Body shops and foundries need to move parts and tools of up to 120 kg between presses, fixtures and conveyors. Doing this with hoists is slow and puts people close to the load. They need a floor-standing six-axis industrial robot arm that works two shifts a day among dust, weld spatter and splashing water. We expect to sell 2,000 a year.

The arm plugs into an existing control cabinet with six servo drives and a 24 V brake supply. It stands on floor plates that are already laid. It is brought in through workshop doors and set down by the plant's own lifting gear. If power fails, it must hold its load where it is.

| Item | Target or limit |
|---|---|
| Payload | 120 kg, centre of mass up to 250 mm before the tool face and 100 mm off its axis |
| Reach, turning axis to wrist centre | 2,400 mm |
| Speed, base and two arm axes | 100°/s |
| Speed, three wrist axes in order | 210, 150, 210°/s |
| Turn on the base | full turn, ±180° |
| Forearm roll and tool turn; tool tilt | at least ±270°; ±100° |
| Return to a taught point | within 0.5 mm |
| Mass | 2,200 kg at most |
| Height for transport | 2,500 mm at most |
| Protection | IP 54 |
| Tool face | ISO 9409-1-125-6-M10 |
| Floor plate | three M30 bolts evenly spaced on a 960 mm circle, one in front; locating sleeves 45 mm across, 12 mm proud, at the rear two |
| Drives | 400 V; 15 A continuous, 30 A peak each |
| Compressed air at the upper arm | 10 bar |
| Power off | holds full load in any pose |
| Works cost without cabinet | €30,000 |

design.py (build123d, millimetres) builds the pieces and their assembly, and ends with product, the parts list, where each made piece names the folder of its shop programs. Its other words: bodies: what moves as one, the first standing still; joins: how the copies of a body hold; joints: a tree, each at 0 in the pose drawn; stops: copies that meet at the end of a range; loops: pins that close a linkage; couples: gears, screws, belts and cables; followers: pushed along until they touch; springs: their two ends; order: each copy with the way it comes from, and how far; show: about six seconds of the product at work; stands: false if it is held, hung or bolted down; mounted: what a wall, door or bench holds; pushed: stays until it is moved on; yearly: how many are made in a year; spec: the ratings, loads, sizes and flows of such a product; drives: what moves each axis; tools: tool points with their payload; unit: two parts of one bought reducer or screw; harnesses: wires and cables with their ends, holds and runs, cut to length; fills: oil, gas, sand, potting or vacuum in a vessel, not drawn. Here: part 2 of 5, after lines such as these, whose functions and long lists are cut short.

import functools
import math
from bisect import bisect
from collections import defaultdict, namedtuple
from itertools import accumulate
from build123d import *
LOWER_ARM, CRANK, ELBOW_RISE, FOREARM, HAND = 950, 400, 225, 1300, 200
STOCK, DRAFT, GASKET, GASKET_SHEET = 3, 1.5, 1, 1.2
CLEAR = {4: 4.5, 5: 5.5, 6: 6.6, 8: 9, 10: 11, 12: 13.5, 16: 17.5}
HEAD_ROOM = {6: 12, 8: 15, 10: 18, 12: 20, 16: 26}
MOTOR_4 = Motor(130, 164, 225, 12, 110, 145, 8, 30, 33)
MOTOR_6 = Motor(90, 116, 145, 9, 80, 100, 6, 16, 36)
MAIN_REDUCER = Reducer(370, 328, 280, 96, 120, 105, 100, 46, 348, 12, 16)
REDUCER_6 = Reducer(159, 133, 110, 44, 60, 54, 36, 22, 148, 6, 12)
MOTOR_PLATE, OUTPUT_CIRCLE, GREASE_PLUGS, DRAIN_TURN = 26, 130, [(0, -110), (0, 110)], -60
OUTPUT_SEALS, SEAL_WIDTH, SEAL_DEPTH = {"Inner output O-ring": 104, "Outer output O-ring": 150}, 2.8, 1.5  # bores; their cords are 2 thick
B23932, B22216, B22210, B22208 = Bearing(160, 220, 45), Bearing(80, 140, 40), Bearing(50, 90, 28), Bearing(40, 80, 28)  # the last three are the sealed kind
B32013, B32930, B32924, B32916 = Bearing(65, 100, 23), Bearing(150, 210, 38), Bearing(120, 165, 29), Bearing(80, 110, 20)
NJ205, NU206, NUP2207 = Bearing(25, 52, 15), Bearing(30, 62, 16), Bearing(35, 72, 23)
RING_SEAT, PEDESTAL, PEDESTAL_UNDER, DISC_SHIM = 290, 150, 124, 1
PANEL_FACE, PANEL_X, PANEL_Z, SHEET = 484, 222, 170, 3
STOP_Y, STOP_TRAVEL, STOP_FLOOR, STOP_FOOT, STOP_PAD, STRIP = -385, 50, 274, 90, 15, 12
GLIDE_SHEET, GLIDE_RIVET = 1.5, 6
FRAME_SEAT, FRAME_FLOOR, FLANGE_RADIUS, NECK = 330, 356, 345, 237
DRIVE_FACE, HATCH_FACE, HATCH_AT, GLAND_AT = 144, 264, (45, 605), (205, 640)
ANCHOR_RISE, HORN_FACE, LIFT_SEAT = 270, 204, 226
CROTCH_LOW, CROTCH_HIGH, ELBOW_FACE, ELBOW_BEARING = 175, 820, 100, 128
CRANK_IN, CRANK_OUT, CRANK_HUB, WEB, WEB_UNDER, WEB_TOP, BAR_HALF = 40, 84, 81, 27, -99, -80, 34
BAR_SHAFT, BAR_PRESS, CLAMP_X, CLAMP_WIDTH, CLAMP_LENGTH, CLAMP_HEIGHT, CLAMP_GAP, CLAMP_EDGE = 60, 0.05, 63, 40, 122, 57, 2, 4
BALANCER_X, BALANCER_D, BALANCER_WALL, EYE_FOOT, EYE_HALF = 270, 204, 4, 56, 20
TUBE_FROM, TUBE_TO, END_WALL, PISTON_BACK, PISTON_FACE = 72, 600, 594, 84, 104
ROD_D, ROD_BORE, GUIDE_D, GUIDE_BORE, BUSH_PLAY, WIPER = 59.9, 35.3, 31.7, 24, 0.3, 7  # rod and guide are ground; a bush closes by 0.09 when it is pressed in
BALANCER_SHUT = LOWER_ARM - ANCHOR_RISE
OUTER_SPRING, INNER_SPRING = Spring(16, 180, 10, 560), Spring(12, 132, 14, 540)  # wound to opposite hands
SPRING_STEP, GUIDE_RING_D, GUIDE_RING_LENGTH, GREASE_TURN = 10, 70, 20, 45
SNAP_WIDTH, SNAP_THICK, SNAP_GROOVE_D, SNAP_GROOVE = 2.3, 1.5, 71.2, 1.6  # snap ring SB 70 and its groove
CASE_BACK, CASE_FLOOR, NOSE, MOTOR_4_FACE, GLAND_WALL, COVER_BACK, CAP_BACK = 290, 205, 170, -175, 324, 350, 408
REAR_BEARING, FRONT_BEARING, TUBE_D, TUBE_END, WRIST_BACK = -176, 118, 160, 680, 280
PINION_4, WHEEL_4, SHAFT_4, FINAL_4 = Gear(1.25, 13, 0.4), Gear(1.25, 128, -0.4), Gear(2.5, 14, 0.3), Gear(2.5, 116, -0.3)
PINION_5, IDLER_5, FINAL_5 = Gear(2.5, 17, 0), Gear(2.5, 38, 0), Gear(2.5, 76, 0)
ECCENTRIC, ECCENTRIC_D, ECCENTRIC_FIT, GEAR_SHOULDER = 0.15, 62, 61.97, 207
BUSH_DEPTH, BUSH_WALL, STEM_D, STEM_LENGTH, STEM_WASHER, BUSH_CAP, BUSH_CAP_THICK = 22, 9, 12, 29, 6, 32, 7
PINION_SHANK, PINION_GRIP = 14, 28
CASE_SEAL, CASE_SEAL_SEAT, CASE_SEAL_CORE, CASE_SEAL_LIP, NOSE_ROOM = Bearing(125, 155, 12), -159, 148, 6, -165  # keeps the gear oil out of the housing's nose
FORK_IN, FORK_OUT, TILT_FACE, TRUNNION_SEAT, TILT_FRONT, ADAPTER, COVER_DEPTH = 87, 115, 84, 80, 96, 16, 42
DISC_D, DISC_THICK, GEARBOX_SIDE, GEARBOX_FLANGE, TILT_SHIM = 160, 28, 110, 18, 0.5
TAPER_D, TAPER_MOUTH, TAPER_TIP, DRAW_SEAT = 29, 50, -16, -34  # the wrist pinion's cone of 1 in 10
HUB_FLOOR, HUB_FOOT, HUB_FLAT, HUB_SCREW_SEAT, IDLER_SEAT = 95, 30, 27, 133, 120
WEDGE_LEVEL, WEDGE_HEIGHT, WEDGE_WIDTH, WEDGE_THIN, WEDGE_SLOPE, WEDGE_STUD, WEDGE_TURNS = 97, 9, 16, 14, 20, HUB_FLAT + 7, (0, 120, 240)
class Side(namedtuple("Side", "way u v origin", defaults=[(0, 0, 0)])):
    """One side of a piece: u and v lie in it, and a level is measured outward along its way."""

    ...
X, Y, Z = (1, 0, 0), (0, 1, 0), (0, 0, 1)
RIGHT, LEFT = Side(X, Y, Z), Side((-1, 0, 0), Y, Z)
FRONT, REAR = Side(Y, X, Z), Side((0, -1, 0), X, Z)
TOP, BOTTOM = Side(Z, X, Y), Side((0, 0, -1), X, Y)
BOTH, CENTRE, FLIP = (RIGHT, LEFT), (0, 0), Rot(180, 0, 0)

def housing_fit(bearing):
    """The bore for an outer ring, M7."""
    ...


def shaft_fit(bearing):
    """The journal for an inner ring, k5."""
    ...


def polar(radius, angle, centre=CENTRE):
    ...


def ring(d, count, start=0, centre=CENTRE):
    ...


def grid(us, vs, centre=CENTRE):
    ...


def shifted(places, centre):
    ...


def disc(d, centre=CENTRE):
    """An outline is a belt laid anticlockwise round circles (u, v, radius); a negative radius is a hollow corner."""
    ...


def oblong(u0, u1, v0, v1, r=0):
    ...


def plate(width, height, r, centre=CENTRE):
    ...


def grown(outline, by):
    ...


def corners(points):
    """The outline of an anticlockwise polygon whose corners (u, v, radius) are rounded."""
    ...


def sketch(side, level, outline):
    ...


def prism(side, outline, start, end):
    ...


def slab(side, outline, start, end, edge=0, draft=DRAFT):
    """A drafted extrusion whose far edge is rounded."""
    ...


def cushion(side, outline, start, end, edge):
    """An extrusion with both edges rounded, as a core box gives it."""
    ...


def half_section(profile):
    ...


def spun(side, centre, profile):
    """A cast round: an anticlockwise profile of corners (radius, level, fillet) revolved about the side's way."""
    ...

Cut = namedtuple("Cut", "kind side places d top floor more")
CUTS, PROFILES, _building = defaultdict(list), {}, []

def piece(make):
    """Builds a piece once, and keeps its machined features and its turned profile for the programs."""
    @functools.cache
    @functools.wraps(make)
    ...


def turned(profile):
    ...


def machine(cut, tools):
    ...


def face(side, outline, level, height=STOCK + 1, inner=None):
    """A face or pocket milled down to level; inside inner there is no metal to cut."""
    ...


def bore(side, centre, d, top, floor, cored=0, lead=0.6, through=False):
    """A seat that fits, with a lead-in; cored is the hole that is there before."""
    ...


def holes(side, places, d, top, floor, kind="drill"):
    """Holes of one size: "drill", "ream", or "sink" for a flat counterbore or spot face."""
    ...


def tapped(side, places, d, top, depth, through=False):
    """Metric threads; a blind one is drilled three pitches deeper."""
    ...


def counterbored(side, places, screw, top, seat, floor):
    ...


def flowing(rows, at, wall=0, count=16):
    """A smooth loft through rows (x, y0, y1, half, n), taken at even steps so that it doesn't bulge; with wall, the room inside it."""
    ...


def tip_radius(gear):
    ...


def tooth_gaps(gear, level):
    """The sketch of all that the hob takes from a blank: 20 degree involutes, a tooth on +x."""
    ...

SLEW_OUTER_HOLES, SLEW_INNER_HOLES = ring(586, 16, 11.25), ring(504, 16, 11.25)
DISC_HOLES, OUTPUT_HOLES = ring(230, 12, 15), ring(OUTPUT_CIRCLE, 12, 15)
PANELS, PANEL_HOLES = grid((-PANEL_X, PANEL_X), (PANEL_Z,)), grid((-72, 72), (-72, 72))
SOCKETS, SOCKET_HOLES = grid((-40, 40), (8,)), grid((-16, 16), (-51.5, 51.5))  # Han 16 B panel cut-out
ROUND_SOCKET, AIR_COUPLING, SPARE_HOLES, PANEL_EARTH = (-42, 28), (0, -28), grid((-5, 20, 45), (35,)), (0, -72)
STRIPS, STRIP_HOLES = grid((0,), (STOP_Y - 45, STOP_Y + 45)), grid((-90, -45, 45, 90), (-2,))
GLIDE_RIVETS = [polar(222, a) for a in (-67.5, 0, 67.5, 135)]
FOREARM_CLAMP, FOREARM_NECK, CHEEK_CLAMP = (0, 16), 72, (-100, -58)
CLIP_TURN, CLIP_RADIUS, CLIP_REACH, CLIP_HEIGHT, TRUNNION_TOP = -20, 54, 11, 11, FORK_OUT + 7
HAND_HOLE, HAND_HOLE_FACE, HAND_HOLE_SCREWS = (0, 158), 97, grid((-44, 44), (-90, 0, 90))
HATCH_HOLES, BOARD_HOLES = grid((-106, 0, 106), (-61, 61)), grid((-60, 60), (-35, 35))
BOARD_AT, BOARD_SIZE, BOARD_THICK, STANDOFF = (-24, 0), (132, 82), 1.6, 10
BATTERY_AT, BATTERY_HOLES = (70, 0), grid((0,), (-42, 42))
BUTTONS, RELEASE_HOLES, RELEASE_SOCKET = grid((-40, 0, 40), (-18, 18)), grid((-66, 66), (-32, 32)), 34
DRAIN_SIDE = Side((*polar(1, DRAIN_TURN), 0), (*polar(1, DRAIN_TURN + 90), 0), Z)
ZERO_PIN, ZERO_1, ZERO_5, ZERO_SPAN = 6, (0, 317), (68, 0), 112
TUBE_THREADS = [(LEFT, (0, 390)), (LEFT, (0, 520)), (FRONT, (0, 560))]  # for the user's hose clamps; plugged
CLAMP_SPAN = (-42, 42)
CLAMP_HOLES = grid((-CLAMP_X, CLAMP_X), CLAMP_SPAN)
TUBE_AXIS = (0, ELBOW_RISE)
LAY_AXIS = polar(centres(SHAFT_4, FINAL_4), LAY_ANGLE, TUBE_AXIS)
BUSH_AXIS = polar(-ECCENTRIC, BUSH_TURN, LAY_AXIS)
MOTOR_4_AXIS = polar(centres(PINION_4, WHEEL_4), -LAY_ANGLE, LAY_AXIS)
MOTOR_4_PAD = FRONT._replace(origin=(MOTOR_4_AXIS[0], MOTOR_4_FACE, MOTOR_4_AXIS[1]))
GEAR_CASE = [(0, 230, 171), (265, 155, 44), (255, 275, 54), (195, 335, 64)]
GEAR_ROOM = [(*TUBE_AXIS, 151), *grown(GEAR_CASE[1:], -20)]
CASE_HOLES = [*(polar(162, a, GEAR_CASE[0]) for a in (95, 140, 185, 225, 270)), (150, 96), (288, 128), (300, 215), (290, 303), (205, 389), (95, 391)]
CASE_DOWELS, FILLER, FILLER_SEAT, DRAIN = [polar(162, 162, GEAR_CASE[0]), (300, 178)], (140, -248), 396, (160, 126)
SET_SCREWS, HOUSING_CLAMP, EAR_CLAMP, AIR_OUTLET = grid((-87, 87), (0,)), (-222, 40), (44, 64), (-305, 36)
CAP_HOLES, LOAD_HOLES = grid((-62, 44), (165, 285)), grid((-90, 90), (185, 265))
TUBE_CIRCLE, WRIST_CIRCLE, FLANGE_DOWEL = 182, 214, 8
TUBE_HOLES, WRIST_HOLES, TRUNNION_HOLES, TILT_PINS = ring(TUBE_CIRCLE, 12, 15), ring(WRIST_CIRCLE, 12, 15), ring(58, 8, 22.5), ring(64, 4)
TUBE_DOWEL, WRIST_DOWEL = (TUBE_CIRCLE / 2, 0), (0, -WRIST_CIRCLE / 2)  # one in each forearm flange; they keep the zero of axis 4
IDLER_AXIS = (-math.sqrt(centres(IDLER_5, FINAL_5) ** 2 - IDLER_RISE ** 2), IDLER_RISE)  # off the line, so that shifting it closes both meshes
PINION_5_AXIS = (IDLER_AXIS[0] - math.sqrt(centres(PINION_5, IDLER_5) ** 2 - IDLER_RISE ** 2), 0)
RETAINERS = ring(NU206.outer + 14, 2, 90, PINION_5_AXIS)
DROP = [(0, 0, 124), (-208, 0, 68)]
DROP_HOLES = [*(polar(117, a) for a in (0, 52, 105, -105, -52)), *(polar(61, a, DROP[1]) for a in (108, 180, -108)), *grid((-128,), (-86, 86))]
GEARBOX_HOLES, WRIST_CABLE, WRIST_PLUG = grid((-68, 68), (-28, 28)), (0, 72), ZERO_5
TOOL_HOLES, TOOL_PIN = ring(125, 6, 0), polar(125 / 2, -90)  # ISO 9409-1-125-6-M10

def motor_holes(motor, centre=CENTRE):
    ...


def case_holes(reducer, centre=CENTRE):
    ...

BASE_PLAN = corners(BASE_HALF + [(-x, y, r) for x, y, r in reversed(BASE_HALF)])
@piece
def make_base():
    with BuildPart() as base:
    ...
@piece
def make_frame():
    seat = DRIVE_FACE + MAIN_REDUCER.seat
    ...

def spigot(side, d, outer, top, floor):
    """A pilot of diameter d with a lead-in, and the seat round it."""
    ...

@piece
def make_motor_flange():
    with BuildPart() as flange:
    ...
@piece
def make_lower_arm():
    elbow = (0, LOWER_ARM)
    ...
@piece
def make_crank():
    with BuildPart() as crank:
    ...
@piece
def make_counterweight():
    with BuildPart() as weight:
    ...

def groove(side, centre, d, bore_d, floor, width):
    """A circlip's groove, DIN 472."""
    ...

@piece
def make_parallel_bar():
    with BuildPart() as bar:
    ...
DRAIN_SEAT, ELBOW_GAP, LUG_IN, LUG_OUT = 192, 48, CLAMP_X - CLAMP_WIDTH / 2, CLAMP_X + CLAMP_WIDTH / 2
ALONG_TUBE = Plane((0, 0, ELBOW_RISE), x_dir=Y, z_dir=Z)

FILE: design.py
HOUSING = [(-195, -136, 136, 142, 3.2), (-60, -132, 132, 134, 3.4), (85, -129, 129, 129, 3.4), (135, -122, 122, 122, 2.15), (NOSE + STOCK, -120, 120, 120, 2)]


@functools.cache
def housing_skin():
    """Each lug runs on as a rib into an elbow ear, so that the bar's force passes the gear case by; its underside clears the lower arm to 68 degrees."""
    half = CLAMP_LENGTH / 2
    lug = corners([(-CRANK - 1, -half, 0), (-364, -55, 20), (-180, 36, 80), (-120, 36, 60), (-50, 10, 0), (-50, 115, 0), (-285, 115, 0), (-285, half - 8, 12), (-350, half, 60), (-CRANK - 1, half, 0)])
    with BuildPart() as skin:
        add(flowing(HOUSING, ALONG_TUBE, count=16))
        add(slab(FRONT, GEAR_CASE, -CASE_BACK - STOCK, -190, 12))
        add(slab(FRONT, plate(136, 136, 14, MOTOR_4_AXIS), -200, MOTOR_4_FACE + STOCK))
        add(slab(FRONT, disc(86, LAY_AXIS), -200, BUSH_DEPTH + BUSH_WALL - CASE_FLOOR, 5))
        add(slab(LEFT, plate(220, 120, 16, TUBE_AXIS), 108, 138 + STOCK, draft=5))
        for side in BOTH:
            add(cushion(side, [(0, 0, 58), (62, 135, 20), (-62, 135, 20)], ELBOW_GAP, ELBOW_FACE - 3, 6))
            add(slab(side, disc(90), 85, ELBOW_FACE + STOCK))
            add(prism(side, lug, LUG_IN, LUG_OUT))
    return skin.part


@functools.cache
def housing_room():
    collar, lip = CASE_SEAL.outer / 2 + 11, CASE_SEAL_SEAT + CASE_SEAL_LIP
    with BuildPart() as room:
        add(flowing([(NOSE_ROOM, *HOUSING[0][1:]), HOUSING[1], (60, -128, 128, 128, 3.2), (FRONT_BEARING - 14, -121, 121, 121, 2.5)], ALONG_TUBE, 11, 8))
        add(cushion(REAR, GEAR_ROOM, CASE_FLOOR, CASE_BACK + 40, 6))
        add(spun(FRONT, TUBE_AXIS, [(0, REAR_BEARING, 0), (collar + 8, REAR_BEARING, 0), (collar + 8, NOSE_ROOM, 0), (collar + 1, NOSE_ROOM, 4), (collar, lip, 3), (0, lip, 0)]), mode=Mode.SUBTRACT)
        add(prism(FRONT, disc(CASE_SEAL_CORE, TUBE_AXIS), -220, -150))
        add(prism(FRONT, disc(38, MOTOR_4_AXIS), -220, MOTOR_4_FACE + 25))
        add(prism(FRONT, disc(196, TUBE_AXIS), FRONT_BEARING - 28, NOSE + 40))
    return room.part


def cradle(side, level, d, spread):
    """Half-round seats across the side, for a shaft whose axis lies at level."""
    tools = [Solid.make_cylinder(d / 2, b - a, Plane(side.at(a, 0, level), z_dir=side.u)) for a, b in spread]
    machine(Cut("cradle", side, spread, d, level, level - d / 2, None), tools)


def bush_seat(side, top):
    """The bore in which an eccentric bush turns, with the hole for its stem and the room for the stem's O-ring."""
    floor = top - BUSH_DEPTH
    bore(side, BUSH_AXIS, ECCENTRIC_D, top, floor)
    face(side, disc(STEM_D + 6, BUSH_AXIS), floor - SEAL_DEPTH, SEAL_DEPTH)
    holes(side, [BUSH_AXIS], STEM_D + 0.5, floor - SEAL_DEPTH, floor - BUSH_WALL)


def housing_cradle_core():
    return prism(RIGHT, disc(BAR_SHAFT - 2 * STOCK, (-CRANK, 0)), -100, 100)


@piece
def make_upper_housing():
    drain = tuple(a - b for a, b in zip(DRAIN, MOTOR_4_AXIS))
    with BuildPart() as housing:
        add(housing_skin())
        add([housing_room(), housing_cradle_core()], mode=Mode.SUBTRACT)
        face(REAR, grown(GEAR_CASE, 1), CASE_BACK, inner=grown(GEAR_ROOM, -2))
        bore(REAR, TUBE_AXIS, housing_fit(B32924), CASE_FLOOR, -REAR_BEARING, cored=CASE_SEAL_CORE)
        bore(REAR, TUBE_AXIS, CASE_SEAL.outer, -REAR_BEARING, -CASE_SEAL_SEAT, cored=CASE_SEAL_CORE)  # for a radial shaft seal 125 x 155 x 12
        bush_seat(REAR, CASE_FLOOR)
        tapped(REAR, CASE_HOLES, 6, CASE_BACK, 13)
        holes(REAR, CASE_DOWELS, 6, CASE_BACK, CASE_BACK - 12, "ream")
        for x in (-CLAMP_X, CLAMP_X):
            face(REAR, plate(CLAMP_WIDTH + 10, CLAMP_LENGTH + 12, 11, (x, 0)), CRANK - CLAMP_GAP)
        cradle(REAR, CRANK, BAR_SHAFT + BAR_PRESS, [(x - 22, x + 22) for x in (-CLAMP_X, CLAMP_X)])
        tapped(REAR, CLAMP_HOLES, 16, CRANK - CLAMP_GAP, 26)
        face(FRONT, disc(250, TUBE_AXIS), NOSE, inner=disc(190, TUBE_AXIS))
        bore(FRONT, TUBE_AXIS, housing_fit(B32930), NOSE, FRONT_BEARING, cored=196)
        face(MOTOR_4_PAD, plate(140, 140, 14), 0)
        bore(MOTOR_4_PAD, CENTRE, MOTOR_4.pilot + 0.6, 0, -5)  # wide, so that the motor shifts to set the mesh
        face(MOTOR_4_PAD, disc(56), -6.4, 2)
        face(MOTOR_4_PAD, disc(26, drain), -MOTOR_4_FACE - DRAIN_SEAT)
        tapped(MOTOR_4_PAD, [drain], 14, -MOTOR_4_FACE - DRAIN_SEAT, CASE_FLOOR - DRAIN_SEAT, through=True)
        face(MOTOR_4_PAD, disc(44), -CASE_FLOOR - MOTOR_4_FACE - 1, CASE_FLOOR + MOTOR_4_FACE - 4)
        tapped(MOTOR_4_PAD, motor_holes(MOTOR_4), 8, 0, 15)
        for side in BOTH:
            face(side, disc(96), ELBOW_FACE)
            bore(side, CENTRE, 50, ELBOW_FACE, ELBOW_FACE - 22)
            tapped(side, [CENTRE], 36, ELBOW_FACE - 22, 30, through=True)
        face(LEFT, plate(226, 126, 16, TUBE_AXIS), 138)
        tapped(LEFT, LOAD_HOLES, 8, 138, 9)
        tapped(LEFT, [(0, 152)], 6, 126, 7)
        tapped(REAR, SET_SCREWS, 8, 60, 36, through=True)
        tapped(LEFT, [HOUSING_CLAMP], 10, LUG_OUT, CLAMP_WIDTH, through=True)
        tapped(RIGHT, [EAR_CLAMP], 10, ELBOW_FACE - 3, ELBOW_FACE - 3 - ELBOW_GAP, through=True)
        tapped(RIGHT, [AIR_OUTLET], 20, LUG_OUT, CLAMP_WIDTH, through=True)
        holes(TOP, [(0, NOSE - 20)], ZERO_PIN, ELBOW_RISE + 122, ELBOW_RISE + 114, "ream")
        holes(TOP, [FILLER], 24, FILLER_SEAT + 6, FILLER_SEAT, "sink")
        tapped(TOP, [FILLER], 14, FILLER_SEAT, 20, through=True)
    return housing.part


@functools.cache
def gear_cover_skin():
    joint = CASE_BACK
    with BuildPart() as skin:
        add(slab(REAR, GEAR_CASE, joint - STOCK, joint + 11, 2))
        add(gear_cover_dish(0, joint + 10, COVER_BACK))
        add(slab(REAR, oblong(-80, 62, 147, 303, 20), COVER_BACK - 4, COVER_BACK + 1 + STOCK))
        add(slab(REAR, disc(104, TUBE_AXIS), COVER_BACK + 10, GLAND_WALL, 5, 3), mode=Mode.SUBTRACT)  # a wall with a gland shuts the tube
        add(slab(REAR, disc(BUSH_CAP - 3, LAY_AXIS), COVER_BACK + 10, joint + BUSH_DEPTH + BUSH_WALL + 2, 3, 2), mode=Mode.SUBTRACT)  # the well for the bush's nut
    return skin.part


def gear_cover_dish(wall, start, end):
    crown = [(-8, 228, 102), (246, 200, 20), (242, 268, 24), (196, 296, 32)]
    return Solid.make_loft([sketch(REAR, level, grown(outline, -wall)).outer_wire() for level, outline in ((start, grown(GEAR_CASE, -16)), (end, crown))], ruled=True)


@functools.cache
def gear_cover_room():
    joint = CASE_BACK
    with BuildPart() as room:
        add(gear_cover_dish(5, joint - STOCK - 1, COVER_BACK - 8))
        add(slab(REAR, disc(96, LAY_AXIS), COVER_BACK, joint - STOCK, draft=4), mode=Mode.SUBTRACT)
        add(slab(REAR, disc(146, TUBE_AXIS), COVER_BACK, joint - STOCK, draft=4), mode=Mode.SUBTRACT)
        add([slab(REAR, [(*p, 16), (*TUBE_AXIS, 16)], COVER_BACK, COVER_BACK - 24, 3, 4) for p in CAP_HOLES], mode=Mode.SUBTRACT)  # the cap's threads stay out of the oil
        add(slab(REAR, disc(106, TUBE_AXIS), joint - 10, GLAND_WALL - 12, 3, 2))
        add(slab(REAR, disc(ECCENTRIC_D - 3, LAY_AXIS), joint - 10, joint + BUSH_DEPTH - 2, 3, 2))
    return room.part


@piece
def make_gear_cover():
    """It carries a bearing, so it sits metal on metal in flange sealant: its screws hold 16 kN by friction, and the dowels only locate it."""
    (u0, v0), (u1, v1) = CASE_DOWELS
    joint, dowel_line = CASE_BACK, math.degrees(math.atan2(v1 - v0, u1 - u0))
    with BuildPart() as cover:
        add(gear_cover_skin())
        add(gear_cover_room(), mode=Mode.SUBTRACT)
        face(FRONT, grown(GEAR_CASE, 2), -joint)
        bore(FRONT, TUBE_AXIS, 120, -joint, -joint - 13, cored=100)
        bush_seat(FRONT, -joint)
        holes(FRONT, CASE_HOLES, CLEAR[6], -joint, -joint - 12)
        holes(FRONT, CASE_DOWELS[:1], 6, -joint, -joint - 12, "ream")
        face(FRONT, [(*polar(s, dowel_line, CASE_DOWELS[1]), 3.02) for s in (-1, 1)], -joint - 12, 12)  # the second dowel's slot
        face(REAR, oblong(-84, 66, 143, 307, 20), COVER_BACK + 1)
        holes(REAR, CASE_HOLES, HEAD_ROOM[6], joint + 14, joint + 9, "sink")
        tapped(REAR, CAP_HOLES, 6, COVER_BACK + 1, 14)
        bore(REAR, BUSH_AXIS, BUSH_CAP, COVER_BACK, joint + BUSH_DEPTH + BUSH_WALL)
        tapped(REAR, [TUBE_AXIS], 25, GLAND_WALL, 12, through=True)
    return cover.part


CAP_NOOKS = [[(x, z, 9), (x + math.copysign(20, x), z + (z - ELBOW_RISE) / 3, 29)] for x, z in CAP_HOLES]


def cap_shell(wall, start, end):
    foot, crown = oblong(-80, 62, 147, 303, 20), oblong(-74, 56, 172, 274, 22)
    shell = Solid.make_loft([sketch(REAR, level, grown(outline, -wall)).outer_wire() for level, outline in ((start, foot), (end, crown))], ruled=True)
    return shell.fillet(9 - wall, shell.faces().sort_by(Axis.Y)[0].edges())


@functools.cache
def cable_cap_skin():
    with BuildPart() as skin:
        add(cap_shell(0, COVER_BACK + 1 - STOCK, CAP_BACK))
        add([slab(REAR, nook, CAP_BACK + 1, COVER_BACK + 11, draft=2) for nook in CAP_NOOKS], mode=Mode.SUBTRACT)
        add(slab(REAR, oblong(-80, 62, 141, 153, 4), COVER_BACK + 1 - STOCK, COVER_BACK + 36, 2))  # a lip over the cable's way in
        add(slab(REAR, oblong(-45, 27, 143, 170, 4), COVER_BACK + 1 - STOCK, COVER_BACK + 35, 2))
    return skin.part


@functools.cache
def cable_cap_room():
    start = COVER_BACK - STOCK
    with BuildPart() as room:
        add(cap_shell(5, start, CAP_BACK - 5))
        add([slab(REAR, grown(nook, 5), CAP_BACK, start - 1, draft=2) for nook in CAP_NOOKS], mode=Mode.SUBTRACT)
        add(slab(REAR, plate(60, 60, 14, (-9, 150)), start, start + 33, draft=3))  # the cable's way in
    return room.part


@piece
def make_cable_cap():
    joint = COVER_BACK + 1
    with BuildPart() as cap:
        add(cable_cap_skin())
        add(cable_cap_room(), mode=Mode.SUBTRACT)
        face(FRONT, oblong(-86, 68, 135, 309, 14), -joint)
        counterbored(REAR, CAP_HOLES, 6, joint + 10, joint + 8, joint)
    return cap.part


TUBE_BORE = [(70, TUBE_END + 4), (70, FRONT_BEARING + 62), (57, FRONT_BEARING + 22), (57, -150), (36, -190), (36, -306)]
TUBE_OUTSIDE = [(47.5, -306, 1.5), (47.5, -289), (52.5, -289, 1.5), (52.5, -266), (55.04, -266, 0.6), (55.04, -GEAR_SHOULDER),
                (shaft_fit(B32924) / 2, -GEAR_SHOULDER, 0.6), (shaft_fit(B32924) / 2, REAR_BEARING + 2),
                (CASE_SEAL.bore / 2, REAR_BEARING + 2, 2), (CASE_SEAL.bore / 2, CASE_SEAL_SEAT + 3), (67, CASE_SEAL_SEAT + 3), (67, FRONT_BEARING - 18), (73, FRONT_BEARING - 2),
                (shaft_fit(B32930) / 2, FRONT_BEARING - 2, 0.6), (shaft_fit(B32930) / 2, FRONT_BEARING + B32930.width), (TUBE_D / 2, FRONT_BEARING + B32930.width, 1),
                (TUBE_D / 2, TUBE_END - 18, 2), (102, TUBE_END - 18, 1), (102, TUBE_END, 1), (78, TUBE_END), (78, TUBE_END + 4, 0.6)]


@piece
def make_tubular_shaft():
    with BuildPart() as tube:
        revolve(turned(TUBE_OUTSIDE + TUBE_BORE), Axis.Z)
        holes(TOP, TUBE_HOLES, CLEAR[10], TUBE_END, TUBE_END - 18)
        holes(TOP, [TUBE_DOWEL], FLANGE_DOWEL, TUBE_END, TUBE_END - 12, "ream")
        holes(REAR, [(0, NOSE - 20 + ZERO_SPAN)], ZERO_PIN, TUBE_D / 2, TUBE_D / 2 - 5, "ream")
        for side, place in TUBE_THREADS:
            tapped(side, [place], 10, TUBE_D / 2, 11, through=True)
    return tube.part


FOREARM_END = FOREARM - WRIST_BACK - TUBE_END


@functools.cache
def forearm_end_skin():
    end = FOREARM_END
    with BuildPart() as skin:
        add(spun(TOP, CENTRE, [(0, -STOCK, 0), (102, -STOCK, 0), (102, 28, 5), (84, 42, 12), (96, end - 60, 60), (96, end - 22, 0),
                               (117, end - 20, 0), (117, end + STOCK, 0), (0, end + STOCK, 0)]))
        rib = corners([(80, 24, 0), (97, 24, 0), (110, end - 44, 10), (90, end - 26, 0)])
        for angle in (0, 90, 270):
            add([slab(side, rib, 0, 6, draft=3).rotate(Axis.Z, angle) for side in (FRONT, REAR)])
        add(slab(LEFT, plate(110, 210, 14, HAND_HOLE), 56, HAND_HOLE_FACE))
    return skin.part


@functools.cache
def forearm_end_room():
    window = slab(LEFT, plate(70, 184, 20, HAND_HOLE), 50, HAND_HOLE_FACE + 24)
    return window + spun(TOP, CENTRE, [(0, -50, 0), (FOREARM_NECK, -50, 0), (FOREARM_NECK, 36, 10), (76, 50, 10), (86, FOREARM_END - 70, 40), (86, FOREARM_END + 50, 0), (0, FOREARM_END + 50, 0)])


@piece
def make_forearm_end():
    end = FOREARM_END
    with BuildPart() as part:
        add(forearm_end_skin())
        add(forearm_end_room(), mode=Mode.SUBTRACT)
        revolve(half_section([(0, -10), (120, -10), (120, 0), (78.03, 0, 0.6), (78.03, 5), (0, 5)]), Axis.Z, mode=Mode.SUBTRACT)
        revolve(half_section([(0, end - 5), (89, end - 5), (89, end, 0.6), (125, end), (125, end + 10), (0, end + 10)]), Axis.Z, mode=Mode.SUBTRACT)
        revolve(half_section([(98, end - 24), (125, end - 24), (125, end - 18), (98, end - 18)]), Axis.Z, mode=Mode.SUBTRACT)
        tapped(BOTTOM, TUBE_HOLES, 10, 0, 19)
        tapped(REAR, [FOREARM_CLAMP], 10, 102, 32, through=True)
        tapped(LEFT, shifted(HAND_HOLE_SCREWS, HAND_HOLE), 6, HAND_HOLE_FACE, 11)
        holes(TOP, WRIST_HOLES, CLEAR[10], end, end - 18)
        holes(BOTTOM, [TUBE_DOWEL], FLANGE_DOWEL, 0, -12, "ream")
        holes(TOP, [WRIST_DOWEL], FLANGE_DOWEL, end, end - 12, "ream")
    return part.part


# ---------------------------------------------------------------- wrist
WRIST_BODY = [(-185, -60, 42), (-185, 60, 42), (-250, 76, 25), (-250, -76, 25)]


def idler_boss():
    return spun(RIGHT, IDLER_AXIS, [(0, 58, 0), (18, 58, 3), (20, 75, 2), (46, 75, 3), (48, FORK_IN + 6, 0), (0, FORK_IN + 6, 0)])


@functools.cache
def wrist_skin():
    with BuildPart() as skin:
        add(cushion(RIGHT, WRIST_BODY, -106, 106, 22))
        add(spun(REAR, CENTRE, [(0, 215, 0), (92, 215, 0), (117, 250, 20), (117, WRIST_BACK + STOCK, 0), (92, WRIST_BACK + STOCK, 0), (92, WRIST_BACK + 7, 0), (0, WRIST_BACK + 7, 0)]))
        for side in BOTH:
            add(slab(side, grown(DROP, 1), FORK_IN, FORK_OUT + STOCK))
        add(idler_boss())
    return skin.part


@functools.cache
def wrist_room():
    with BuildPart() as room:
        add(cushion(RIGHT, oblong(-254, -153, -90, 90, 30), -90, 90, 20))
        add(idler_boss(), mode=Mode.SUBTRACT)
        add(prism(REAR, plate(GEARBOX_SIDE - 4, GEARBOX_SIDE - 4, 10), 240, WRIST_BACK + 40))
        add(prism(LEFT, [(-188, 22, 28), (*PINION_5_AXIS, 15)], 60, FORK_OUT + 30))  # for the lead of motor 6, and the key of the pinion's draw screw
        add(prism(RIGHT, disc(94), -FORK_OUT - 30, FORK_OUT + 30))
    return room.part


def wedge_back(level):
    return HUB_FLAT + WEDGE_THIN + (level - WEDGE_LEVEL) * math.tan(math.radians(WEDGE_SLOPE))

def wedge_seat(side, centre, turn):
    """A pocket that runs out from centre and ends in a sloping wall."""
    low, high, half, depth = wedge_back(HUB_FLOOR), wedge_back(FORK_OUT), WEDGE_WIDTH / 2 + 4.5, FORK_OUT - HUB_FLOOR

    def laid(outline):
        return [(*polar(v, turn + 90, polar(u, turn, centre)), r) for u, v, r in outline]
    face(side, laid(oblong(10, low - 0.5, -half, half, 5)), HUB_FLOOR, depth)
    foot, lean = laid(oblong(low - 20, low, -half, half, 4)), polar(high - low, turn)
    machine(Cut("slope", side, foot[1:3], 8, FORK_OUT, HUB_FLOOR, lean), Solid.extrude(sketch(side, HUB_FLOOR, foot), side.at(*lean, depth)))


@piece
def make_wrist_case():
    with BuildPart() as case:
        add(wrist_skin())
        add(wrist_room(), mode=Mode.SUBTRACT)
        for side in BOTH:
            face(side, [grown(DROP, 3)[0], (-232, 0, 72)], FORK_OUT)
            bore(side, CENTRE, housing_fit(B32916), FORK_OUT, FORK_OUT - B32916.width, cored=94)
            bore(side, CENTRE, 100, FORK_OUT - B32916.width, FORK_IN, cored=94, through=True)
            tapped(side, DROP_HOLES, 6, FORK_OUT, 12)
        bore(RIGHT, PINION_5_AXIS, housing_fit(NU206), FORK_OUT, FORK_OUT - NU206.width)
        bore(RIGHT, PINION_5_AXIS, 47, FORK_OUT - NU206.width, 88)
        tapped(RIGHT, RETAINERS, 6, FORK_OUT, 12)
        face(RIGHT, disc(2 * HUB_FOOT + 4, IDLER_AXIS), HUB_FLOOR, FORK_OUT - HUB_FLOOR)
        for turn in WEDGE_TURNS:
            wedge_seat(RIGHT, IDLER_AXIS, turn)
        tapped(RIGHT, [IDLER_AXIS], 16, HUB_FLOOR, 25)
        tapped(RIGHT, [polar(WEDGE_STUD, turn, IDLER_AXIS) for turn in WEDGE_TURNS], 6, HUB_FLOOR, 11)
        tapped(LEFT, [CHEEK_CLAMP], 10, FORK_OUT, 18)
        holes(LEFT, [ZERO_5], ZERO_PIN, FORK_OUT, FORK_IN, "ream")
        tapped(LEFT, [ZERO_5], 8, FORK_OUT, 10)  # a screw plug in sealant shuts the pin hole; it comes out through the cover's plug hole
        face(REAR, disc(190), WRIST_BACK + 4)
        spigot(REAR, 177.94, 240, WRIST_BACK + 4, WRIST_BACK)
        face(REAR, plate(GEARBOX_SIDE + 2, GEARBOX_SIDE + 2, 12), 252, WRIST_BACK + 4 - 252, inner=plate(GEARBOX_SIDE - 8, GEARBOX_SIDE - 8, 10))
        holes(REAR, [WRIST_CABLE], 22, WRIST_BACK + 4, 240)
        tapped(REAR, WRIST_HOLES, 10, WRIST_BACK, 19)
        holes(REAR, [(0, WRIST_CIRCLE / 2)], FLANGE_DOWEL, WRIST_BACK, WRIST_BACK - 12, "ream")
        tapped(REAR, GEARBOX_HOLES, 8, WRIST_BACK + 4, 15)
    return case.part


@functools.cache
def wrist_cover_skin():
    with BuildPart() as skin:
        add(slab(TOP, DROP, -STOCK, 11, 2))
        add(slab(TOP, grown(DROP, -14), 8, COVER_DEPTH, 12, 4))
    return skin.part


@functools.cache
def wrist_cover_room():
    with BuildPart() as room:
        add(slab(TOP, grown(DROP, -19), -STOCK - 1, COVER_DEPTH - 6, 6, 3))
        add(slab(TOP, disc(36, WRIST_PLUG), COVER_DEPTH - 4, COVER_DEPTH - 9, draft=10), mode=Mode.SUBTRACT)
    return room.part


@piece
def make_wrist_cover():
    with BuildPart() as cover:
        add(wrist_cover_skin())
        add(wrist_cover_room(), mode=Mode.SUBTRACT)
        face(BOTTOM, grown(DROP, 2), 0, inner=grown(DROP, -23))
        holes(BOTTOM, DROP_HOLES, CLEAR[6], 0, -12)
        holes(TOP, DROP_HOLES, HEAD_ROOM[6], 12, 9, "sink")
        holes(TOP, [WRIST_PLUG], 26, COVER_DEPTH, COVER_DEPTH - 1, "sink")
        tapped(TOP, [WRIST_PLUG], 14, COVER_DEPTH - 1, 8, through=True)
    return cover.part


ALONG_HAND = Plane((0, 0, 0), x_dir=Y, z_dir=X)


@functools.cache
def tilt_skin():
    rows = [(-68, -44, 44, 42, 3), (-60, -60, 60, 57, 3.3), (-40, -69, 69, 66, 3.6), (30, -72, 72, 70, 3.4), (70, -81, 81, 81, 2.1), (TILT_FRONT + STOCK, -81, 81, 81, 2)]
    with BuildPart() as skin:
        add(flowing(rows, ALONG_HAND, count=16))
        for side in BOTH:
            add(slab(side, disc(102), 30, TILT_FACE + STOCK))
    return skin.part


@functools.cache
def tilt_room():
    """Its end is well rounded, so that the corners stay thick enough to feed the back wall"""
    return cushion(FRONT, plate(106, 114, 25), -56, TILT_FRONT + 60, 12)


@piece
def make_tilt_housing():
    with BuildPart() as housing:
        add(tilt_skin())
        add(tilt_room(), mode=Mode.SUBTRACT)
        for side in BOTH:
            face(side, disc(106), TILT_FACE)
            bore(side, CENTRE, B32916.bore + 0.06, TILT_FACE, TRUNNION_SEAT)
            tapped(side, TRUNNION_HOLES, 10, TRUNNION_SEAT, 27, through=True)
        holes(RIGHT, TILT_PINS, 8, TRUNNION_SEAT, TRUNNION_SEAT - 13, "ream")
        face(LEFT, disc(34), 52, TRUNNION_SEAT - 52)
        holes(LEFT, [ZERO_5], ZERO_PIN, 82, 72, "ream")
        holes(TOP, [(0, HAND - DISC_THICK + 8 - ZERO_SPAN)], ZERO_PIN, 82, 72, "ream")
        face(FRONT, disc(170), TILT_FRONT, inner=disc(100))
        bore(FRONT, CENTRE, 136.08, TILT_FRONT, TILT_FRONT - 4, cored=100)
        tapped(FRONT, case_holes(REDUCER_6), 6, TILT_FRONT, 15)
    return housing.part


# ---------------------------------------------------------------- turned and milled pieces
def bush(bore_d, d, length, edge=0.5):
    return [(bore_d / 2, 0, edge), (d / 2, 0, edge), (d / 2, length, edge), (bore_d / 2, length, edge)]


def plain(profile):
    with BuildPart() as part:
        revolve(turned(profile), Axis.Z)
    return part.part


DISC_HEIGHT, DISC_RIM = FRAME_SEAT - MOTOR_PLATE - MAIN_REDUCER.back - PEDESTAL - DISC_SHIM, MAIN_REDUCER.output / 2


@piece
def make_coupling_disc():
    """Holds the output of reducer 1 to the base"""
    top = DISC_HEIGHT
    with BuildPart() as part:
        revolve(turned([(30, -6), (49.97, -6, 0.6), (49.97, 0), (DISC_RIM, 0, 1), (DISC_RIM, top, 1), (50, top, 0.6), (50, top - 6), (30, top - 6)]), Axis.Z)
        tapped(TOP, OUTPUT_HOLES + DISC_HOLES, 16, top, top, through=True)
        holes(TOP, [polar(OUTPUT_CIRCLE / 2, DRAIN_TURN)], 8, top, top / 2 - 6, "ream")  # old grease leaves toward the service plate
        holes(DRAIN_SIDE, [(0, top / 2)], 8, DISC_RIM, OUTPUT_CIRCLE / 2 - 6, "ream")
        tapped(DRAIN_SIDE, [(0, top / 2)], 10, DISC_RIM, 14)
    return part.part


def seal_grooves():
    """For the O-rings inside and outside a main reducer's output bolts, in the face z = 0."""
    for d in OUTPUT_SEALS.values():
        machine(Cut("seal_groove", BOTTOM, [CENTRE], d, 0, -SEAL_DEPTH, SEAL_WIDTH), prism(TOP, disc(d + 2 * SEAL_WIDTH), 0, SEAL_DEPTH) - prism(TOP, disc(d), 0, SEAL_DEPTH))


@piece
def make_drive_sleeve():
    """Passes the torque of reducer 3 through the lower arm's bearing to the crank"""
    top, journal = DRIVE_FACE - CRANK_HUB, shaft_fit(B23932) / 2
    with BuildPart() as part:
        revolve(turned([(30, -6), (39.98, -6, 0.6), (39.98, 0), (journal, 0, 1), (journal, top - 3.5), (88, top - 3.5), (88, top, 0.5), (50, top, 0.6), (50, top - 6), (30, top - 6)]), Axis.Z)
        holes(TOP, OUTPUT_HOLES, CLEAR[16], top, 0)
        seal_grooves()
    return part.part


@piece
def make_support_sleeve():
    """Pressed into the lower arm's right leg; the crank's second bearing sits on it"""
    step, collar, journal = B22216.width + 0.5, DRIVE_FACE - 14 - CRANK_OUT + B22216.width, shaft_fit(B22216) / 2
    return plain([(25, 0, 0.5), (journal, 0, 1), (journal, step), (45.04, step, 1), (45.04, collar), (49, collar), (49, collar + 8, 0.5), (25, collar + 8, 0.5)])


RING_WIDTH = 12
RING_FACE = B22210.width / 2 + RING_WIDTH


@piece
def make_bar_shaft():
    r, journal = (BAR_SHAFT + BAR_PRESS) / 2, shaft_fit(B22210) / 2
    with BuildPart() as shaft:
        revolve(turned([(0, -CRANK_OUT - 10), (36, -CRANK_OUT - 10, 1.5), (36, -CRANK_OUT), (r, -CRANK_OUT), (r, -RING_FACE, 1), (journal, -RING_FACE),
                        (journal, 76), (25, 78), (25, 100, 1.5), (0, 100)]), Axis.Z)
        face(RIGHT, [(0, CRANK_OUT, 3.2), (0, 102, 3.2)], 22, 4)  # for the lock washer's tab
    return shaft.part


@piece
def make_bar_sleeve():
    return plain(bush(50.06, BAR_SHAFT - 0.02, CRANK_OUT + 0.5 - RING_FACE))


@piece
def make_side_ring():
    return plain([(25.05, 0, 0.5), (40.5, 0, 0.5), (40.5, RING_WIDTH - 4, 0.5), (30, RING_WIDTH - 4), (30, RING_WIDTH), (25.05, RING_WIDTH, 0.5)])


@piece
def make_bar_clamp():
    """z = 0 is the shaft's axis: the ends stay clear of the housing."""
    with BuildPart() as clamp:
        extrude(sketch(FRONT, 0, oblong(-CLAMP_WIDTH / 2, CLAMP_WIDTH / 2, CLAMP_GAP, CLAMP_HEIGHT, CLAMP_EDGE)), CLAMP_LENGTH / 2, both=True)
        cradle(BOTTOM, 0, BAR_SHAFT + BAR_PRESS, [(-22, 22)])
        holes(BOTTOM, grid((0,), CLAMP_SPAN), CLEAR[16], -CLAMP_GAP, -CLAMP_HEIGHT)
    return clamp.part


EYE_SHOULDER, EYE_NUT, STUB_END, STUB_FLATS = 252, BALANCER_X + B22208.width / 2, 296, 50
SPACER, SHIELD, TAB_WASHER = 6, 0.5, 1.25


def stub_shaft(root):
    """A shaft that screws in with M36 x 2, at 900 N m and with thread lock, and carries a balancer's bearing and its M40 x 1.5 nut; z is the distance from the robot's middle."""
    with BuildPart() as shaft:
        revolve(turned([*root, (28, EYE_SHOULDER, 1), (shaft_fit(B22208) / 2, EYE_SHOULDER), (shaft_fit(B22208) / 2, STUB_END, 1.5), (0, STUB_END)]), Axis.Z)
        for turn in range(0, 360, 60):  # a hexagon for the torque wrench
            face(TOP, [(*polar(v, turn + 90, polar(STUB_FLATS / 2 + 10.5, turn)), 10.5) for v in (-28, 28)], EYE_SHOULDER - 20, 21)
    return shaft.part


@piece
def make_elbow_shaft():
    return stub_shaft([(0, 50), (18, 50, 1.5), (18, 82), (24.98, 82, 0.6), (24.98, ELBOW_FACE), (35, ELBOW_FACE, 0.5), (35, ELBOW_BEARING - SPACER, 1),
                       (shaft_fit(B32013) / 2, ELBOW_BEARING - SPACER), (shaft_fit(B32013) / 2, 154, 0.6), (30, 154), (30, 176, 1.5), (28, 176)])


@piece
def make_balancer_pin():
    return stub_shaft([(0, 154), (18, 154, 1.5), (18, HORN_FACE - 14), (22.48, HORN_FACE - 14, 0.6), (22.48, HORN_FACE), (32, HORN_FACE, 0.5), (32, HORN_FACE + 10), (28, HORN_FACE + 16)])


@piece
def make_elbow_spacer():
    """One under each nut; a third locates the left bearing, so that the right nut sets the preload."""
    return plain(bush(B32013.bore + 0.1, 78, SPACER))


@piece
def make_spacer_washer():
    return plain(bush(40.1, 50, EYE_NUT - B22208.width - EYE_SHOULDER))


EYE_OUTLINE = [(0, 0, 52), (-25, -EYE_FOOT + 1, 4), (25, -EYE_FOOT + 1, 4)]


@functools.cache
def eye_forging():
    with BuildPart() as eye:
        for side in (TOP, BOTTOM):
            add(slab(side, EYE_OUTLINE, 0, EYE_HALF + 2, draft=5))
        add(spun(TOP, CENTRE, [(0, -25, 0), (35, -25, 0), (32, 0, 0), (35, 25, 0), (0, 25, 0)]), mode=Mode.SUBTRACT)
    return eye.part


@piece
def make_balancer_eye():
    with BuildPart() as eye:
        add(eye_forging())
        for side in (BOTTOM, TOP):
            face(side, grown(EYE_OUTLINE, 8), EYE_HALF, 3, inner=disc(60))
        face(REAR, plate(84, 50, 11), EYE_FOOT)
        bore(TOP, CENTRE, housing_fit(B22208), EYE_HALF, -B22208.width / 2, cored=64)
        bore(TOP, CENTRE, 72, -B22208.width / 2, -EYE_HALF, cored=64, lead=0, through=True)
        groove(TOP, CENTRE, 83.5, housing_fit(B22208), B22208.width / 2, 2.65)
    return eye.part


BALANCER_BORE, JACK_HOLES, WIPER_SEAT = BALANCER_D / 2 - BALANCER_WALL, ring(150, 2, 90), TUBE_TO
CAP_GREASE, CAP_NIPPLE = Side((*polar(1, GREASE_TURN), 0), (*polar(1, GREASE_TURN + 90), 0), Z), (0, EYE_FOOT + 8.5)


def spring_seats(level, toward):
    """Two steps, from the rim inward: each centres the end coil of one spring with 1 of play."""
    outer, inner = (spring.outer / 2 - spring.wire - 1 for spring in (OUTER_SPRING, INNER_SPRING))
    step = toward * SPRING_STEP
    return [(outer, level), (outer, level + step, 1), (inner, level + step), (inner, level + 2 * step, 2)]


@piece
def make_balancer_tube():
    with BuildPart() as tube:
        with BuildSketch(Plane.XY.offset(TUBE_FROM)):
            Circle(BALANCER_D / 2)
            Circle(BALANCER_BORE, mode=Mode.SUBTRACT)
        extrude(amount=TUBE_TO - TUBE_FROM)
    return tube.part


@piece
def make_balancer_cap():
    """Two jack screws in its threads push the piston out and take the springs' pull off the eyes; plugs close the threads in service."""
    r = BALANCER_BORE - 0.2
    with BuildPart() as cap:
        revolve(turned([(0, EYE_FOOT), (BALANCER_D / 2, EYE_FOOT, 3), (BALANCER_D / 2, TUBE_FROM), (r, TUBE_FROM), (r, TUBE_FROM + 6, 1),
                        (GUIDE_D / 2 + 0.05, TUBE_FROM + 6, 0.5), (GUIDE_D / 2 + 0.05, TUBE_FROM - 2), (0, TUBE_FROM - 2)]), Axis.Z)
        tapped(BOTTOM, JACK_HOLES, 10, -EYE_FOOT, TUBE_FROM + 6 - EYE_FOOT, through=True)
        holes(CAP_GREASE, [CAP_NIPPLE], 6.5, BALANCER_D / 2, 19, "ream")  # grease comes out beside the guide tube, where the piston's bush picks it up
        holes(TOP, [polar(22, GREASE_TURN)], 4, TUBE_FROM + 6, CAP_NIPPLE[1] + 1.5)
        tapped(CAP_GREASE, [CAP_NIPPLE], 8, BALANCER_D / 2, 8)
    return cap.part


@piece
def make_balancer_end_wall():
    """Guide ring and wiper go in from outside, behind a snap ring SB 70, which has no lugs and so clears the rod; both are split, and are renewed on the robot."""
    r, seat, lip, floor, clip = BALANCER_BORE - 0.2, GUIDE_RING_D / 2, ROD_D / 2 + 2, WIPER_SEAT - GUIDE_RING_LENGTH, WIPER_SEAT + WIPER
    return plain([(lip, END_WALL - 2 * SPRING_STEP, 0.6), *reversed(spring_seats(END_WALL, -1)), (r, END_WALL, 1), (r, TUBE_TO), (BALANCER_D / 2, TUBE_TO), (BALANCER_D / 2, TUBE_TO + 14, 3),
                  (seat, TUBE_TO + 14, 0.6), (seat, clip + SNAP_GROOVE), (SNAP_GROOVE_D / 2, clip + SNAP_GROOVE), (SNAP_GROOVE_D / 2, clip), (seat, clip), (seat, floor), (lip, floor)])


GUIDE_END = 560


@piece
def make_guide_tube():
    return plain([(GUIDE_BORE / 2, TUBE_FROM - 2), (GUIDE_D / 2, TUBE_FROM - 2), (GUIDE_D / 2, GUIDE_END), (GUIDE_BORE / 2, GUIDE_END)])


@piece
def make_piston():
    return plain([(21, PISTON_BACK, 0.6), (94, PISTON_BACK, 1), (94, PISTON_FACE, 1), *spring_seats(PISTON_FACE, 1), (ROD_D / 2 + 0.1, PISTON_FACE + 2 * SPRING_STEP, 0.5),
                  (ROD_D / 2 + 0.1, PISTON_FACE - 4), (21, PISTON_FACE - 4)])


@piece
def make_piston_bush():
    r = (GUIDE_D + BUSH_PLAY) / 2
    return plain([(r, PISTON_BACK - 4, 0.6), (26, PISTON_BACK - 4, 0.5), (26, PISTON_BACK), (21.04, PISTON_BACK), (21.04, PISTON_FACE - 4, 0.6), (r, PISTON_FACE - 4, 0.6)])


@piece
def make_pull_rod():
    end = BALANCER_SHUT - EYE_FOOT
    return plain([(ROD_BORE / 2, PISTON_FACE - 4), (ROD_D / 2, PISTON_FACE - 4), (ROD_D / 2, end), (ROD_BORE / 2, end)])


def spring_ends(spring):
    step = SPRING_STEP * (spring is INNER_SPRING)
    return PISTON_FACE + BALANCER_OUT + step, END_WALL - step


def spring_length(spring):
    on_piston, on_wall = spring_ends(spring)
    return on_wall - on_piston


def coil(spring):
    with BuildPart() as part:
        with BuildSketch():
            Circle(spring.outer / 2)
            Circle(spring.outer / 2 - spring.wire, mode=Mode.SUBTRACT)
        extrude(amount=spring_length(spring))
    return part.part


@piece
def make_outer_spring():
    return coil(OUTER_SPRING)


@piece
def make_inner_spring():
    return coil(INNER_SPRING)


def teeth(gear, start, end):
    CUTS[_building[-1]].append(Cut("teeth", TOP, [CENTRE], 0, end, start, gear))
    extrude(tooth_gaps(gear, start), end - start, Z, mode=Mode.SUBTRACT)


# The gears of axis 4: z runs back from the elbow
@piece
def make_motor_pinion():
    """Its shank is pressed into the motor's shaft right up to the teeth, so that no neck stands free; the teeth are crowned by 0.008."""
    r, shank, foot = tip_radius(PINION_4), (PINION_SHANK + 0.03) / 2, MOTOR_4.reach - MOTOR_4_FACE
    with BuildPart() as pinion:
        revolve(turned([(0, foot - PINION_GRIP), (shank, foot - PINION_GRIP, 0.6), (shank, foot), (r, foot), (r, 231), (0, 231)]), Axis.Z)
        teeth(PINION_4, foot, 231)
    return pinion.part


@piece
def make_intermediate_wheel():
    r = tip_radius(WHEEL_4)
    with BuildPart() as wheel:
        revolve(turned([(14, 206, 0.6), (24, 206, 0.5), (24, 210), (r, 210), (r, 230), (14, 230, 0.6)]), Axis.Z)
        holes(TOP, ring(100, 6), 25, 230, 210)
        teeth(WHEEL_4, 210, 230)
    return wheel.part


@piece
def make_intermediate_shaft():
    r, rear, journal = tip_radius(SHAFT_4), CASE_BACK - 0.3, shaft_fit(NJ205) / 2  # 0.3 of end play
    with BuildPart() as shaft:
        revolve(turned([(0, CASE_FLOOR - 15), (journal, CASE_FLOOR - 15, 0.6), (journal, CASE_FLOOR), (14.02, CASE_FLOOR, 0.3), (14.02, 230), (15, 230), (15, 232),
                        (r, 232), (r, 272), (15, 272), (15, rear), (journal, rear), (journal, rear + 15, 0.6), (0, rear + 15)]), Axis.Z)
        teeth(SHAFT_4, 232, 272)
    return shaft.part


@piece
def make_eccentric_bush():
    """A cup whose M12 stem passes through the wall of housing or cover. With the case shut, both bushes are turned alike by the slots in their stems
    until the output mesh has no play; their nuts then clamp them at 80 N m, and the motor is shifted to suit."""
    r, stem, tip, floor = ECCENTRIC_FIT / 2, STEM_D / 2, -STEM_LENGTH, BUSH_DEPTH - NJ205.width
    with BuildPart() as part:
        revolve(turned([(0, tip), (stem, tip, 1), (stem, 0), (r, 0, 0.6), (r, BUSH_DEPTH, 0.5), (22, BUSH_DEPTH), (22, floor - 1), (0, floor - 1)]), Axis.Z)
        bore(TOP, (ECCENTRIC, 0), housing_fit(NJ205), BUSH_DEPTH, floor, cored=44)
        face(BOTTOM, [(x, 0, 1.3) for x in (-8, 8)], STEM_LENGTH - 2.5, 2.5)
    return part.part


@piece
def make_final_gear():
    """Shrunk on up to the tube's shoulder; the shim ring before it sets the preload of the tube's bearings."""
    r = tip_radius(FINAL_4)
    with BuildPart() as gear:
        revolve(turned([(55, GEAR_SHOULDER, 0.6), (68, GEAR_SHOULDER), (68, 234), (r, 234), (r, 270), (55, 270, 0.6)]), Axis.Z)
        holes(TOP, ring(208, 10), 45, 270, 234, "sink")
        teeth(FINAL_4, 234, 270)
    return gear.part


# The gears of axis 5: z runs out from the wrist's middle
def taper(level):
    return TAPER_D / 2 - (TAPER_MOUTH - level) / 20


@piece
def make_wrist_pinion():
    """An M12 screw draws its cone 0.03 tight into the gearbox's output, where it holds 600 N m without play; the seal runs on a pressed ring."""
    r, journal, neck = tip_radius(PINION_5), shaft_fit(NU206) / 2, TAPER_MOUTH + 4
    with BuildPart() as pinion:
        revolve(turned([(0, TAPER_TIP), (taper(TAPER_TIP), TAPER_TIP, 0.6), (taper(neck), neck), (taper(neck), 83), (journal, 86), (journal, FORK_OUT), (18, FORK_OUT), (18, 117),
                        (r, 117), (r, 147), (0, 147)]), Axis.Z)
        tapped(BOTTOM, [CENTRE], 12, -TAPER_TIP, 21)
        teeth(PINION_5, 117, 147)
    return pinion.part


@piece
def make_idler_gear():
    r, seat, top = tip_radius(IDLER_5), housing_fit(NUP2207) / 2, IDLER_SEAT + NUP2207.width
    with BuildPart() as gear:
        revolve(turned([(33, 117), (r, 117), (r, 148), (seat, 148, 0.5), (seat, top + 2.65), (37.5, top + 2.65), (37.5, top), (seat, top), (seat, IDLER_SEAT), (33, IDLER_SEAT)]), Axis.Z)
        teeth(IDLER_5, 117, 148)
    return gear.part


@piece
def make_idler_hub():
    """Three wedges on its flats set the mesh and take the tooth load; the idler slides off its g6 journal to bare their nuts.
    Its M16 screw, at 115 kN, keeps the whole foot down up to 900 N m of tilt."""
    journal, top, hole, well = NUP2207.bore / 2 - 0.01, IDLER_SEAT + NUP2207.width, CLEAR[16] / 2, HEAD_ROOM[16] / 2
    with BuildPart() as hub:
        revolve(turned([(hole, HUB_FLOOR), (HUB_FOOT, HUB_FLOOR, 0.5), (HUB_FOOT, FORK_OUT, 0.5), (23, FORK_OUT), (23, IDLER_SEAT), (journal, IDLER_SEAT), (journal, top),
                        (16.5, top), (16.5, top + 1.6), (journal, top + 1.6), (journal, 148, 0.6), (well, 148), (well, HUB_SCREW_SEAT), (hole, HUB_SCREW_SEAT)]), Axis.Z)
        for turn in WEDGE_TURNS:
            face(BOTTOM, [(*polar(v, turn + 90, polar(HUB_FLAT + 6.5, turn)), 6.5) for v in (-22, 22)], -FORK_OUT - 1, FORK_OUT + 1 - HUB_FLOOR)
    return hub.part


@piece
def make_wedge():
    top = WEDGE_LEVEL + WEDGE_HEIGHT
    with BuildPart() as wedge:
        extrude(half_section([(HUB_FLAT, WEDGE_LEVEL), (wedge_back(WEDGE_LEVEL), WEDGE_LEVEL), (wedge_back(top), top), (HUB_FLAT, top)]), WEDGE_WIDTH / 2, both=True)
        holes(TOP, [(WEDGE_STUD, 0)], 7.5, top, WEDGE_LEVEL)
    return wedge.part


@piece
def make_tilt_gear():
    r, journal = tip_radius(FINAL_5), shaft_fit(B32916) / 2
    with BuildPart() as gear:
        revolve(turned([(0, TRUNNION_SEAT), (journal, TRUNNION_SEAT, 0.6), (journal, FORK_OUT), (45, FORK_OUT), (45, 118), (r, 118), (r, 144), (40, 144, 0.6), (40, 134), (0, 134)]), Axis.Z)
        counterbored(TOP, TRUNNION_HOLES, 10, 134, 122, TRUNNION_SEAT)
        holes(BOTTOM, TILT_PINS, 8, -TRUNNION_SEAT, -TRUNNION_SEAT - 12, "ream")
        holes(TOP, ring(134, 8), 32, 144, 118, "sink")
        teeth(FINAL_5, 118, 144)
    return gear.part


@piece
def make_cable_trunnion():
    journal = shaft_fit(B32916) / 2
    with BuildPart() as trunnion:
        revolve(turned([(17, TRUNNION_SEAT, 1), (journal, TRUNNION_SEAT, 0.6), (journal, FORK_OUT + TILT_SHIM), (45, FORK_OUT + TILT_SHIM), (45, FORK_OUT + 2),
                        (59, FORK_OUT + 2, 0.5), (59, TRUNNION_TOP, 1.5), (17, TRUNNION_TOP, 2)]), Axis.Z)
        counterbored(TOP, TRUNNION_HOLES, 10, TRUNNION_TOP, 98, TRUNNION_SEAT)
        tapped(TOP, [polar(CLIP_RADIUS, -CLIP_TURN)], 4, TRUNNION_TOP, 5, through=True)
    return trunnion.part


ADAPTER_RIM, GREASE_WAYS_6 = 81, [Side((*polar(1, a), 0), (*polar(1, a + 90), 0), Z) for a in (75, 255)]


@piece
def make_motor_adapter():
    """Between reducer 6 and the tilt housing; z runs back from the reducer"""
    with BuildPart() as adapter:
        revolve(turned([(30, 3), (60, 3), (60, 0, 0.5), (ADAPTER_RIM, 0, 0.5), (ADAPTER_RIM, ADAPTER, 0.5), (67.98, ADAPTER), (67.98, ADAPTER + 3, 0.5),
                        (MOTOR_6.pilot / 2, ADAPTER + 3, 0.5), (MOTOR_6.pilot / 2, ADAPTER + 3 - 6.4), (30, ADAPTER + 3 - 6.4)]), Axis.Z)  # the motor's pilot squeezes an O-ring on the ledge
        for side in GREASE_WAYS_6:
            holes(side, [(0, ADAPTER / 2)], 5, ADAPTER_RIM, 29)
            tapped(side, [(0, ADAPTER / 2)], 6, ADAPTER_RIM, 8)
        holes(TOP, case_holes(REDUCER_6), CLEAR[6], ADAPTER, 0)
        tapped(TOP, motor_holes(MOTOR_6), 6, ADAPTER + 3, ADAPTER, through=True)
    return adapter.part


@piece
def make_tool_disc():
    """The tool face is ISO 9409-1-125-6-M10."""
    top = DISC_THICK
    with BuildPart() as part:
        revolve(turned([(18, 0, 0.5), (72, 0, 1), (72, top - 12), (DISC_D / 2, top - 8), (DISC_D / 2, top, 0.6), (40, top, 0.6), (40, top - 8), (18, top - 8)]), Axis.Z)
        counterbored(TOP, TRUNNION_HOLES, 10, top - 8, 9, 0)
        tapped(TOP, TOOL_HOLES, 10, top, 18)
        holes(TOP, [TOOL_PIN], 10, top, top - 12, "ream")
        holes(REAR, [(0, 8)], ZERO_PIN, 72, 62, "ream")
    return part.part


@piece
def make_stop_pin():
    """Its long foot slides under two strips, so that the frame's lug can push it aside for the last degrees of the full turn.
    In a crash its neck bends and takes the blow, and the pin is renewed."""
    with BuildPart() as pin:
        revolve(turned([(0, 0), (STOP_FOOT / 2, 0, 1), (STOP_FOOT / 2, 19.5, 1), (20, 19.5), (20, 70), (30, 70), (30, 104, 3), (0, 104)]), Axis.Z)
        for s in (-1, 1):
            face(BOTTOM, [(x, s * 43, 11) for x in (-34, 34)], -20.5, 20.5)
    return pin.part


# ---------------------------------------------------------------- sheet pieces
BLANKS = {}


def blank(thickness, outline, *openings):
    """A flat piece cut from sheet."""
    BLANKS[_building[-1]] = thickness, outline, openings
    with BuildPart() as sheet:
        extrude(sketch(TOP, 0, outline), thickness, Z)
        extrude([sketch(TOP, 0, opening) for opening in openings], thickness, Z, mode=Mode.SUBTRACT)
    return sheet.part


def pierced(d, places, centre=CENTRE):
    return [disc(d, p) for p in shifted(places, centre)]


@piece
def make_connector_plate():
    fixings = [hole for socket in SOCKETS for hole in pierced(CLEAR[4], SOCKET_HOLES, socket)]
    return blank(SHEET, plate(164, 164, 10), *pierced(CLEAR[6], [*PANEL_HOLES, PANEL_EARTH]), *(plate(35, 86, 3, socket) for socket in SOCKETS), *fixings)


@piece
def make_service_plate():
    return blank(SHEET, plate(164, 164, 10), *pierced(CLEAR[6], PANEL_HOLES), disc(20.4, ROUND_SOCKET), disc(20.4, AIR_COUPLING), *pierced(10, SPARE_HOLES))


@piece
def make_stop_strip():
    return blank(STRIP, plate(216, 48, 6), *pierced(CLEAR[12], STRIP_HOLES))


@piece
def make_disc_shim():
    """Its gauge is chosen at assembly, so that reducer 1 and the slewing bearing don't strain each other"""
    return blank(DISC_SHIM, disc(280), disc(104), *pierced(CLEAR[16], DISC_HOLES))


@piece
def make_glide_sheet():
    """It lines the base's floor wherever the loop of axis 1 is laid down, and goes in rolled up"""
    outline = [(24, -430, 10), *grown(BASE_PLAN[2:8], -40), (-250, 160, 74), (*polar(345, 155), 10), (*polar(218, 155), 10), (0, 0, -206), (24, -217, 10)]
    return blank(GLIDE_SHEET, outline, *pierced(24, SLEW_INNER_HOLES[-4:] + SLEW_INNER_HOLES[:7]), *pierced(GLIDE_RIVET + 2, GLIDE_RIVETS))


@piece
def make_board_hatch():
    return blank(SHEET, plate(230, 140, 12), *pierced(CLEAR[6], HATCH_HOLES), *pierced(CLEAR[4], BOARD_HOLES, BOARD_AT), *pierced(CLEAR[4], BATTERY_HOLES, BATTERY_AT))

@piece
def make_brake_hatch():
    return blank(SHEET, plate(230, 140, 12), *pierced(CLEAR[6], HATCH_HOLES), *pierced(25, BUTTONS), *pierced(CLEAR[4], RELEASE_HOLES))


@piece
def make_forearm_cover():
    """Over the hand hole through which motors 5 and 6 are unplugged."""
    return blank(SHEET, plate(106, 206, 12), *pierced(CLEAR[6], HAND_HOLE_SCREWS))


@piece
def make_wrist_gasket():
    return blank(GASKET_SHEET, DROP, grown(DROP, -19), *pierced(CLEAR[6], DROP_HOLES))


ACCESS_SHEET, ACCESS_BEND, ACCESS_HALF, ACCESS_FLAT, ACCESS_SLOPE, ACCESS_CORNER = 2, 4, 146, 72, 272, 30
